Builders of cam-driven packaging and assembly machines need a stud-type cam follower: a wheel on its own stud, clamped in one hole of a lever or frame, that rolls overhung on a hardened, flat track. Levers and tracks vary from machine to machine, so the fitter must be able to move the wheel onto its track at assembly and lock it there, without shims or rework of the hole. The lever can be reached with a key from the wheel side and with a spanner from behind.

The machines work indoors in dust and oil mist. Side thrust is negligible. Users regrease from behind, without removing the follower. Some fit no grease fitting, and the grease way must then be closed. The follower is replaced whole when worn.

| Item | Target or limit |
| --- | --- |
| Yearly volume | 20,000 |
| Wheel diameter, to suit existing cams | 38.10 mm, +0/-0.025 |
| Straight contact across the track | at least 16 mm |
| Steel frame | hole 22.250 to 22.275 mm, 19.0 to 19.5 mm thick |
| Machine's nut | 5/8-18 UNF; with its washer, which spans the hole, up to 16.5 mm high |
| Fitter's key | 5/16 inch hex |
| Grease fitting | drive-in, 3/16 inch |
| Room from the frame's front face | 26 mm on the wheel side, 42 mm to the rear |
| Gap between wheel and frame | at least 0.5 mm |
| Adjustment toward the track | at least 1.3 mm, held under the peak load |
| Lasting radial load | 5 kN at 400 rpm for 5,000 h |
| Peak radial load | 20 kN, no permanent set |
| Top speed, lightly loaded | 1,000 rpm |
| Temperature | -20 to +80 °C |
| Mass, which the lever must swing | at most 300 g |

**Design reasoning**

**What the track and the lever ask for**

1. **Life sets the bearing, the peak sets the stud.** 5,000 h at 400 rpm is 120 million turns. At 5 kN that needs a dynamic rating of 5 × 120^0.3 = 21 kN. The 20 kN peak decides bending and contact stress. With no thrust to carry, plain faces can guide the wheel sideways.

**Getting 21 kN inside a 38.1 mm wheel**

2. **A full set of needles.** A bronze bush on a 21 × 16 mm journal would see 15 MPa at 0.44 m/s, or 6.5 MPa·m/s, several times what greased bronze lasts at. I choose 25 needles, 3 × 15.8 mm, without a cage. I estimate the rating at 24.7 kN. A cage would leave room for about 18 needles, and 24.7 × (18/25)^0.75 = 19.3 kN is too little.

3. **Raceways that suit a stock needle.** The inner raceway is 21 mm and the outer 27.03 mm, which gives 0.03 mm of play on diameter. The total gap round the set is 0.25 mm, so the needles stay upright but don't jam. At 20 kN the worst needle carries about 5 × 20,000/25 = 4,000 N, which gives about 2,700 MPa on the inner raceway. Hardened raceways bear about 4,000 MPa.

**Holding the wheel on an overhung stud**

4. **Raceway, flange and thread in one piece.** A separate inner ring would add a ground bore and a fit for no gain in rating. One side must be open for assembly, so the second guide is a pressed-on end plate. I put it next to the frame, where the nut's pull clamps it against the raceway's shoulder. On the outer side, only its press fit would hold it.

5. **End play from two depths.** Flange and plate are 16.0 mm apart and the ring's thrust floors 15.83 mm, so the ring floats 0.17 mm and the needles 0.2 mm. The plate is 3.9 mm thick against a recess of 3.2 mm, which keeps the ring at least 0.7 mm off the frame.

**Moving the wheel, then keeping it there**

6. **An eccentric bushing.** A slotted steel block of 50 × 40 × 12 mm weighs about 160 g and brings the follower to about 400 g. A stud with an eccentric shank needs an off-axis blank and hardened grinding on two axes. A bushing with its bore 0.76 mm off centre fills the 22.25 mm hole and moves the wheel 1.52 mm in half a turn. Behind the lead-in of its bore, the thinnest wall is 1.8 mm.

7. **The bushing is shorter than the frame.** At 18.54 mm it ends at least 0.46 mm inside, so the nut squeezes the frame against the plate. A bushing longer than the frame would take the clamp itself and leave the setting free to turn.

8. **Friction holds the setting.** 58 Nm on a dry nut gives 58/(0.2 × 0.0159) = 18 kN; an oiled thread needs about three quarters of the torque. The peak load tries to turn the stud with at most 20,000 N × 0.76 mm = 15 Nm. The shoulder alone resists with 18,000 × 0.1 × 9.9 mm = 18 Nm, and friction in the hole adds 20,000 × 0.1 × 11.1 mm = 22 Nm, which covers scatter in the nut's pull.

**The stud where it enters the frame**

9. **A 17.04 mm shank.** The load acts 11.9 mm from the frame, and the bushing grips from 1 mm inside it. The moment is 20,000 × 12.9 mm = 258 Nm. With its 4.5 mm grease duct the shank has a section modulus of 483 mm³, so it bends at 534 MPa; the nut's pull adds 85. The total of about 620 MPa is just over the least core yield that handbooks give for case-hardened 16MnCr5, some 600 MPa, so the stud is of 18CrNiMo7-6, whose core yields at some 780 MPa; the hard case, where bending is greatest, bears more. An R3 blend eases the step there. The bushing grips 14.1 mm of the shank, with its middle 20 mm from the load, so the front of its bore bears (20,000/14.1 + 6 × 20,000 × 20/14.1²)/17 = 790 MPa. At 30 HRC its steel would yield at about 800 MPa; at 42 HRC it bears some 1,100. The same sum for the bushing in the frame, over 17.9 mm with the middle 21.2 mm from the load, gives about 410 MPa at the hole's edge. No support from the clamped plate is counted.

**Grease in, dirt out**

10. **Grease enters at the thread's tip.** The key takes the head. A 4.76 mm port leads to a blind duct and one 2.5 mm radial hole under the needles. Between the duct's point and the key socket, 2.7 mm of steel remains. The radial hole lies a quarter turn from the bushing's thick side. A dimple in the head marks it. Kept away from the track, it stays 90 degrees or more from the load over the whole half turn. A drawn steel cup closes the port where no fitting is used.

11. **Lip seals that open outward.** An O-ring would trap surplus grease. A nitrile lip lifts to let it out and closes against dust. Each seal sits in a groove in the ring and rubs on a 31 mm rim; flange and plate share that diameter, so one seal serves both ends.

**A tread that spares the cam**

12. **A plain cylinder.** The ring is 22.23 mm wide, and its chamfers leave 18.4 mm of contact. At 20 kN on a flat track that gives about 1,430 MPa, which a hardened track bears. The wall over the needles is 5.5 mm.

**Making 20,000 a year**

- **Stud, 18CrNiMo7-6:** annealed soft and cold headed with flange, relief and socket, since turning it from bar would waste about two thirds of the steel. Steps fall toward the tip so that the blank leaves the die. The thread is rolled and kept free of case, so that it stays tough. Raceway and seats are ground after carburising.
- **Outer ring, 100Cr6:** turned from tube, through hardened, ground and honed. Both ends are alike and the bore is open.
- **End plate, 16MnCr5:** turned from tube in one chucking, carburised and ground.
- **Eccentric bushing, 42CrMo4 at about 42 HRC:** turned from bar and bored off centre while soft, then hardened, tempered, honed and ground outside 0.03 mm under size, because the press fit swells it.
- **Lip seal, NBR:** compression moulded, with the parting lines off the sealing band.
- **Grease plug, DC01:** blanked from 0.3 mm strip and drawn; its wall opens toward the rim.
- **Bought:** needle rollers DIN 5402-3, 3 × 15.8, grade G2; lithium grease.
- All made steel parts are black oxided and oiled.

**Putting it together**

1. Spring both seals into the ring, lips outward, and grease them.
2. Line the greased bore with 25 needles round a dummy mandrel.
3. Push the stud through, driving the mandrel out.
4. Press the end plate to its shoulder and check that neither lip has flipped.
5. Set the bushing's thick side a quarter turn from the dimple and press it up to the plate.
6. Top up the grease, check play and rotation, and pack with the loose plug.

**Check against the brief**

The model below has no remedy yet for the hole's edge named under peak load; its release waits for the buyer's answers there and on squareness, and for the choice of a grease fitting.

- Volume: processes chosen for 20,000 a year; not costed.
- Wheel diameter: met, ground to 38.10 mm, +0/-0.025.
- Contact: met, 18.4 mm against at least 16.
- Frame hole: met, 22.225 mm bushing, 0.025 to 0.05 mm clearance.
- Nut: met; full thread reaches 36.6 mm from the frame's front face, and 36.0 is needed.
- Key and fitting: met, 8.0 mm socket and 4.76 mm port.
- Room: met, 23.1 mm of 26 in front with end play, 38.1 mm of 42 to the rear. With a grease fitting in the tip: not shown; its head may stand out at most 3.9 mm, so a fitting must be chosen by that before release, and tested.
- Grease and dust: regreasing from behind is met, as the port opens at the rear tip. Whether the cup, 4.85 mm at its rim in the 4.76 mm port, stays tight and the lips keep dust out is to be tested.
- Gap to frame: met, 0.70 mm at worst against 0.5.
- Adjustment: met, 1.52 mm against 1.3. Holding it under 20 kN: to be tested.
- Life: (24.7/5)^(10/3) = 205 million turns, or 8,500 h; to be tested, as the rating is an estimate.
- Peak load: missed in a mild steel frame, as far as the sums go. Needles, tread, shank and bushing have the margins worked above; the stud's steel and the hard bushing cost more to make than 16MnCr5 and 30 HRC would. But if the end plate gives no support, the edge of the frame's hole bears 410 MPa, and mild steel, which yields at 235 to 355 MPa, may give way; how much the plate supports is to be tested. Question to the buyer: which steel are the frames, so that the pressure at the hole's edge can be checked against it? Without the plate's support it must yield above 410 MPa.
- Speed and temperature: to be tested.
- Mass: met, about 265 g of 300.

Weak spots:

- The overhung stud bends and the ring flexes, so a lasting load should stay below half the rating.
- The cylindrical tread tolerates only about 0.06 degrees of misalignment, an estimate to be tested, and the stud's bending uses part of it. Question to the buyer: how square do track and frame stand? If that is too much, the tread needs relief outside its middle 16 mm.
- The setting has no stop, and a fitter who ignores the dimple can put the grease hole under load. This stays open until a fitting sheet that explains the dimple is packed with each follower.
- Adjusting also shifts the wheel up to 0.76 mm along the track.
- Black oxide protects only indoors and oiled.

design.py (build123d, millimetres) builds the pieces and their assembly, and ends with product, the parts list, where each made piece names the folder of its shop programs. Its other words: bodies: what moves as one, the first standing still; joins: how the copies of a body hold; joints: a tree, each at 0 in the pose drawn; couples: gears, screws, belts and cables; order: each copy with the way it comes from, and how far; show: about six seconds of the product at work; stands: false if it is held, hung or bolted down; mounted: what a wall, door or bench holds; beside: lies by the product; hosted: borne by the machine named in part_of; planet: wheels on a carrier; part_of: the larger machine; carries: the load of its use; yearly: how many are made in a year; spec: the ratings, loads, sizes and flows of such a product; fills: oil, gas, sand, potting or vacuum in a vessel, not drawn.

FILE: design.py
"""Sealed stud-type cam follower with an eccentric bushing, 1 1/2 inch size."""
from math import radians, tan

from build123d import *

inch = 25.4
edge = 0.3  # small edge breaks
lead_angle = 30  # lead-ins and the tread's chamfers, from the axis
slope = tan(radians(lead_angle))
drill_point = 118

# Needles, DIN 5402-3, a full set without a cage
needle_d, needle_l, needle_end_r, needles = 3, 15.8, 0.3, 25
radial_play = 0.03

# Stud; z = 0 is the face of the end plate that bears on the machine's frame
stud_l = 1.5 * inch
thread_d, thread_pitch = 5 / 8 * inch, inch / 18  # 5/8-18 UNF-2A for the machine's nut, at its basic sizes; it runs up to the bushing
tip_chamfer = 1.5
runout_l = 2.4  # of the rolled thread, inside the bushing
race_d, race_l = 21, 16
flange_t = 3.1
race_lead = 0.3  # leads the raceway into the needle set
seat_short = 0.4  # the seat ends inside the plate, so that only the plate bears on the bushing
seat_lead, blend_r = 0.9, 3  # the shank blends into the seat where it bends most
root_r = 0.6  # at the plate's shoulder
relief_r, relief_w = 0.5, 1.2  # sunk in the flange's face, so that the raceway runs on past the needles' corners
socket_af, socket_depth, socket_mouth_d = 8, 6, 9.6  # for a 5/16 inch hex key
port_d, port_chamfer = 3 / 16 * inch, 0.2  # open until the fitter drives in a 3/16 inch grease fitting
port_depth = 6.5
duct_d, duct_past, feed_d = 4.5, 1, 2.5  # axial and radial grease holes
feed_mouth_d = 3.1  # its countersink in the raceway
feed_turn = -90  # from the bushing's thick side, so that the radial hole stays unloaded over the whole setting
mark_d, mark_depth, mark_at = 2, 0.3, 8  # dimple on the side of the radial hole, which the fitter keeps away from the track
press_fit = 0.04  # of plate and bushing on the stud

# End plate; the stud's flange has the same rim
rim_d = 31
plate_t = 3.9  # 0.8 of it stands proud of the ring
rim_lead = 1  # eases the seal's lip onto the rim
plate_bore, plate_bore_chamfer = 17.5, 0.7

# Outer ring
ring_d, ring_w, ring_chamfer = 1.5 * inch, 7 / 8 * inch, 1.9
ring_bore = race_d + 2 * needle_d + radial_play
recess_d = 33
recess_depth = 3.2  # flange and end plate keep the ring between them
floor_d, floor_sink = 32, 0.1  # the ground thrust face lies just below the seal's seat
groove_d, groove_w, groove_r = 35.4, 1.5, 0.5  # holds the seal
recess_lead, groove_edge = 0.3, 0.1  # ease the seal in

# Lip seal
lip_w = 0.6
heel_w, heel_bore = 1.4, 33  # narrower than its groove
heel_spring = 0.2  # moulded so much larger a side, so that it springs out to the groove's bottom
lip_h, lip_stretch, lip_land, lip_root_d = 1.2, 0.1, 0.3, 32.8

# Eccentric bushing, for a reamed hole of 7/8 inch +0.025 to +0.05 in a frame 3/4 inch (19 mm) thick or more
frame_t = 0.75 * inch
bush_short = 0.02 * inch  # it ends inside the frame, so that the nut clamps the frame and locks the setting
bush_d, bush_l, eccentricity = 7 / 8 * inch, frame_t - bush_short, 0.03 * inch
bush_swell = 0.03  # it is ground so much under size, and the press fit brings it up to 7/8 inch
bush_bore, bush_lead = 17, 1
bush_turn = -45

# Grease plug, a tapered cup that is packed loose and driven into the 3/16 inch port if that gets no fitting
plug_nose_d, plug_rim_d, plug_h, plug_t, plug_r = 4.7, 4.85, 3, 0.3, 0.9
plug_at = (32, 26, 0)

seat_d, shank_d = plate_bore + press_fit, bush_bore + press_fit
tip_z = -stud_l
thread_z = -bush_l
runout_z = thread_z + runout_l
shank_z = runout_z + (shank_d - thread_d) / 2 / slope
blend_z = seat_short - seat_lead
middle_z = plate_t + race_l / 2
flange_z = plate_t + race_l
relief_z = flange_z + relief_w * slope
head_z = flange_z + flange_t
duct_depth = stud_l + middle_z + duct_past
floor_z = ring_w / 2 - recess_depth  # of each recess, from the ring's middle
ledge_z = floor_z + floor_sink
groove_z = ledge_z + groove_w / 2
needle_circle = (race_d + ring_bore) / 2
feed_side = Rot(0, 0, feed_turn)


def point_length(d):
    """Height of the cone that a drill of this diameter leaves."""
    return d / 2 / tan(radians(drill_point / 2))


def circle_at(part, d, z):
    """The round edge of diameter d at height z."""
    rounds = part.edges().filter_by(GeomType.CIRCLE)
    return [e for e in rounds if abs(2 * e.radius - d) < 1e-3 and abs(e.arc_center.Z - z) < 1e-3]


def make_stud():
    with BuildPart() as stud:
        with BuildSketch(Plane.XZ):
            with BuildLine():
                Polyline(
                    (0, tip_z), (thread_d / 2, tip_z), (thread_d / 2, runout_z), (shank_d / 2, shank_z),
                    (shank_d / 2, blend_z), (seat_d / 2, seat_short), (seat_d / 2, plate_t),
                    (race_d / 2 - race_lead * slope, plate_t), (race_d / 2, plate_t + race_lead),
                    (race_d / 2, relief_z), (race_d / 2 + relief_w, flange_z),
                    (rim_d / 2 - rim_lead * slope, flange_z), (rim_d / 2, flange_z + rim_lead),
                    (rim_d / 2, head_z), (0, head_z), close=True)
            make_face()
        revolve(axis=Axis.Z)
        chamfer(circle_at(stud, thread_d, tip_z), tip_chamfer)
        chamfer(circle_at(stud, rim_d, head_z), edge)
        fillet(circle_at(stud, shank_d, blend_z), blend_r)
        fillet(circle_at(stud, seat_d, plate_t), root_r)
        fillet(circle_at(stud, race_d, relief_z), relief_r)
        # Hex socket with a chamfered mouth
        with BuildSketch(Plane.XY.offset(head_z)):
            RegularPolygon(socket_af / 2, 6, major_radius=False)
        extrude(amount=-socket_depth, mode=Mode.SUBTRACT)
        with Locations((0, 0, head_z)):
            Cone(0, socket_mouth_d / 2, socket_mouth_d / 2, align=(Align.CENTER, Align.CENTER, Align.MAX), mode=Mode.SUBTRACT)
        # Grease way: port, axial duct, and radial hole under the needles
        with Locations(Pos(0, 0, tip_z) * Rot(180, 0, 0)):
            CounterBoreHole(duct_d / 2, port_d / 2, port_depth, duct_depth)
        with Locations((0, 0, tip_z + duct_depth)):
            Cone(duct_d / 2, 0, point_length(duct_d), align=(Align.CENTER, Align.CENTER, Align.MIN), mode=Mode.SUBTRACT)
        chamfer(circle_at(stud, port_d, tip_z), port_chamfer)
        with Locations(feed_side * Pos(race_d / 2, 0, middle_z) * Rot(0, 90, 0)):
            CounterSinkHole(feed_d / 2, feed_mouth_d / 2, race_d / 2, counter_sink_angle=90)
        with Locations(feed_side * Pos(mark_at, 0, head_z)):
            Hole(mark_d / 2, mark_depth)
        with Locations(feed_side * Pos(mark_at, 0, head_z - mark_depth)):
            Cone(0, mark_d / 2, point_length(mark_d), align=(Align.CENTER, Align.CENTER, Align.MAX), mode=Mode.SUBTRACT)
    return stud.part


def make_outer_ring():
    """About its middle; both ends are alike."""
    face_z = ring_w / 2
    with BuildPart() as ring:
        with BuildSketch(Plane.XZ):
            with BuildLine():
                Polyline(
                    (ring_d / 2, 0), (ring_d / 2, face_z - ring_chamfer), (ring_d / 2 - ring_chamfer * slope, face_z),
                    (recess_d / 2 + recess_lead * slope, face_z), (recess_d / 2, face_z - recess_lead),
                    (recess_d / 2, ledge_z + groove_w), (groove_d / 2, ledge_z + groove_w), (groove_d / 2, ledge_z),
                    (floor_d / 2 + edge, ledge_z), (floor_d / 2, floor_z), (ring_bore / 2, floor_z), (ring_bore / 2, 0), close=True)
            make_face()
        revolve(axis=Axis.Z)
        chamfer(circle_at(ring, ring_bore, floor_z), edge)
        chamfer(circle_at(ring, recess_d, ledge_z + groove_w), groove_edge)
        fillet(circle_at(ring, groove_d, ledge_z) + circle_at(ring, groove_d, ledge_z + groove_w), groove_r)
        mirror(about=Plane.XY)
    return ring.part


def make_end_plate():
    """The face at z = 0 bears on the frame, the other guides the needles."""
    with BuildPart() as plate:
        with BuildSketch(Plane.XZ):
            with BuildLine():
                Polyline(
                    (plate_bore / 2, 0), (rim_d / 2, 0), (rim_d / 2, plate_t - rim_lead),
                    (rim_d / 2 - rim_lead * slope, plate_t), (plate_bore / 2, plate_t), close=True)
            make_face()
        revolve(axis=Axis.Z)
        chamfer(circle_at(plate, rim_d, 0), edge)
        chamfer(circle_at(plate, plate_bore, plate_t), plate_bore_chamfer)
    return plate.part


def make_bushing():
    """About its bore, thick side toward +x; the face at z = 0 meets the end plate."""
    with BuildPart() as bushing:
        with BuildSketch():
            with Locations((eccentricity, 0)):
                Circle((bush_d - bush_swell) / 2)
        extrude(amount=-bush_l)
        chamfer(bushing.edges().filter_by(GeomType.CIRCLE), edge)
        with BuildSketch(Plane.XZ):
            with BuildLine():
                Polyline(
                    (0, 0), (bush_bore / 2 + bush_lead * slope, 0), (bush_bore / 2, -bush_lead),
                    (bush_bore / 2, edge - bush_l), (bush_bore / 2 + edge, -bush_l), (0, -bush_l), close=True)
            make_face()
        revolve(axis=Axis.Z, mode=Mode.SUBTRACT)
    return bushing.part


def make_seal():
    """As moulded: the heel, about z = 0, springs into the ring's groove; the lip points outward and is stretched on the rim."""
    heel_r, lip_r = groove_d / 2 + heel_spring, rim_d / 2 - lip_stretch
    with BuildPart() as seal:
        with BuildSketch(Plane.XZ):
            with BuildLine():
                Polyline(
                    (heel_bore / 2, -heel_w / 2), (heel_r, -heel_w / 2), (heel_r, heel_w / 2), (lip_root_d / 2, heel_w / 2),
                    (lip_r + lip_w, lip_h), (lip_r, lip_h), (lip_r, lip_h - lip_land), close=True)
            make_face()
        revolve(axis=Axis.Z)
        fillet(circle_at(seal, 2 * heel_r, -heel_w / 2) + circle_at(seal, 2 * heel_r, heel_w / 2), groove_r)
    return seal.part


def make_plug():
    """Closed end down, on z = 0."""
    with BuildPart() as plug:
        Cone(plug_nose_d / 2, plug_rim_d / 2, plug_h, align=(Align.CENTER, Align.CENTER, Align.MIN))
        fillet(circle_at(plug, plug_nose_d, 0), plug_r)
        offset(amount=-plug_t, openings=plug.faces().sort_by(Axis.Z)[-1])
    return plug.part


def make_needle():
    with BuildPart() as needle:
        Cylinder(needle_d / 2, needle_l)
        fillet(needle.edges().filter_by(GeomType.CIRCLE), needle_end_r)
    return needle.part


lying = Pos(0, 0, ring_d / 2) * Rot(0, 90, 0) * Rot(0, 0, bush_turn)
middle = lying * Pos(0, 0, middle_z)
needle_places = [middle * place for place in PolarLocations(needle_circle / 2, needles)]

if __name__ == "__main__":
    seal, needle = make_seal(), make_needle()
    assembly = Compound(children=[
        lying * make_stud(),  # Stud-1
        lying * make_end_plate(),  # End plate-1
        lying * make_bushing(),  # Eccentric bushing-1
        middle * make_outer_ring(),  # Outer ring-1
        middle * Pos(0, 0, groove_z) * seal,  # Lip seal-1
        middle * Rot(180, 0, 0) * Pos(0, 0, groove_z) * seal,  # Lip seal-2
        *[place * needle for place in needle_places],  # Needle roller
        Pos(plug_at) * make_plug(),  # Grease plug-1
    ])


def on_stud(r, z, turn=0):
    """A point of the product, r from the stud's axis and turned from the bushing's thick side."""
    return list((lying * Rot(0, 0, turn) * Pos(r, 0, z)).position)


numbers = range(1, needles + 1)
orbit_ratio = ring_bore / (ring_bore + race_d)  # turns of the set to one of the wheel
spin_ratio = orbit_ratio * race_d / needle_d  # turns of a needle within the set
wheel_centre = on_stud(0, middle_z)
advanced = -180 - bush_turn  # the setting at which the wheel stands nearest the track
dynamic_rating, nut_pull = 24700, 18000  # N; the pull is that of 58 Nm on the nut
to_head, to_tip = [1, 0, 0], [-1, 0, 0]

product = {
    "name": "Sealed eccentric stud cam follower, 1 1/2 inch",
    "yearly": 20000,
    "part_of": "cam-driven machine",
    "pieces": {
        "Stud": {"folder": "stud", "material": "case-hardening steel 18CrNiMo7-6", "finish": "blackened steel",
                 "threads": [{"male": True, "d": thread_d, "pitch": thread_pitch, "from": [0, 0, tip_z], "to": [0, 0, thread_z]}]},
        "Outer ring": {"folder": "outer_ring", "material": "bearing steel 100Cr6", "finish": "blackened steel"},
        "End plate": {"folder": "end_plate", "material": "case-hardening steel 16MnCr5", "finish": "blackened steel"},
        "Eccentric bushing": {"folder": "bushing", "material": "alloy steel 42CrMo4", "finish": "blackened steel"},
        "Lip seal": {"folder": "lip_seal", "material": "rubber NBR", "finish": "black rubber"},
        "Grease plug": {"folder": "grease_plug", "material": "steel DC01", "finish": "blackened steel"},
        "Needle roller": {"bought": "needle roller DIN 5402-3 NRB 3 x 15.8 G2, hardened and ground",
                          "material": "bearing steel 100Cr6", "finish": "steel", "grams": 0.87},
    },
    "bodies": {
        "ground": ["Grease plug-1"],
        "stud": ["Stud-1", "End plate-1", "Eccentric bushing-1"],
        "wheel": ["Outer ring-1", "Lip seal-1", "Lip seal-2"],
        **{f"needle {n}": [f"Needle roller-{n}"] for n in numbers},
    },
    "joins": [
        ["End plate-1", "Stud-1", "press"],
        ["Eccentric bushing-1", "Stud-1", "press"],
        ["Lip seal-1", "Outer ring-1", "snap"],
        ["Lip seal-2", "Outer ring-1", "snap"],
    ],
    "joints": [
        # With the machine's nut slack, a key turns stud and bushing in the frame's hole, which moves the wheel 1.5 mm
        # in half a turn; the tightened nut locks it. Frame and nut are the machine's
        {"name": "setting", "type": "hinge", "on": "ground", "moves": "stud", "at": on_stud(eccentricity, -bush_l / 2), "axis": to_head,
         "hosted": True},
        {"name": "wheel", "type": "hinge", "on": "stud", "moves": "wheel", "at": wheel_centre, "axis": to_head},
        {"name": "orbit", "type": "hinge", "on": "stud", "moves": "needle 1", "at": wheel_centre, "axis": to_head},
        *[{"name": f"needle {n}", "type": "hinge", "on": "needle 1", "moves": f"needle {n}", "at": list(place.position), "axis": to_head}
          for n, place in zip(numbers[1:], needle_places[1:])],
    ],
    "couples": [
        {"follows": "orbit", "drive": "wheel", "ratio": orbit_ratio, "between": ["Needle roller-2", "Stud-1"], "friction": True, "planet": True},
        *[{"follows": f"needle {n}", "drive": "wheel", "ratio": spin_ratio, "between": [f"Needle roller-{n}", "Outer ring-1"],
           "friction": True, "planet": True} for n in numbers[1:]],
    ],
    "order": [
        {"group": "ring", "steps": [
            {"put": ["Outer ring-1"]},
            {"put": ["Lip seal-1"], "from": to_head, "travel": 10},
            {"put": ["Lip seal-2"], "from": to_tip, "travel": 10},
            # The needles stand in grease round a dummy mandrel, which the stud pushes out
            *[{"put": [f"Needle roller-{n}"], "from": to_tip, "travel": 25} for n in numbers]]},
        {"put": ["Stud-1"]},
        {"put": ["@ring"], "from": to_tip, "travel": 65},
        {"put": ["End plate-1"], "from": to_tip, "travel": 45},
        {"put": ["Eccentric bushing-1"], "from": to_tip, "travel": 40},
        {"put": ["Grease plug-1"], "from": [0, 1, 0], "travel": 20},
    ],
    "show": [
        {"move": {"setting": advanced}, "seconds": 2},
        {"move": {"wheel": 720}, "seconds": 4, "steady": True},
    ],
    "stands": False,
    # The bushing bears in the frame's hole, and the machine's nut draws the end plate against the frame's face;
    # the plate's support is not counted on
    "mounted": ["Eccentric bushing-1"],
    "beside": ["Grease plug-1"],
    "carries": [{"on": ["Outer ring-1"], "newtons": dynamic_rating, "way": [0, 0, 1]}],
    # The grease lies round the needles, between ring, stud, end plate and seals
    "fills": [{"in": "Outer ring-1", "of": "lithium grease", "litres": 0.001}],
    "spec": {
        "size": [stud_l + head_z, ring_d, ring_d],
        "grams": 265,
        "mates": [
            ["Stud-1", "5/8-18 UNF"],
            ["Stud-1", "hex key 5/16 in"],
            ["Stud-1", "drive-in grease fitting 3/16 in"],
            ["Eccentric bushing-1", "frame hole 7/8 in"],
        ],
        "loads": [
            {"on": "Outer ring-1", "newtons": dynamic_rating, "way": [0, 0, 1], "at": [middle_z, 0, 0]},
            {"on": "Stud-1", "newtons": nut_pull, "way": to_tip, "at": on_stud(0, (tip_z + thread_z) / 2)},
        ],
        "flows": [{"of": "grease", "bar": 2, "in": on_stud(0, tip_z + 1), "out": on_stud(race_d / 2 - 1, middle_z, feed_turn), "bore": feed_d}],
    },
}
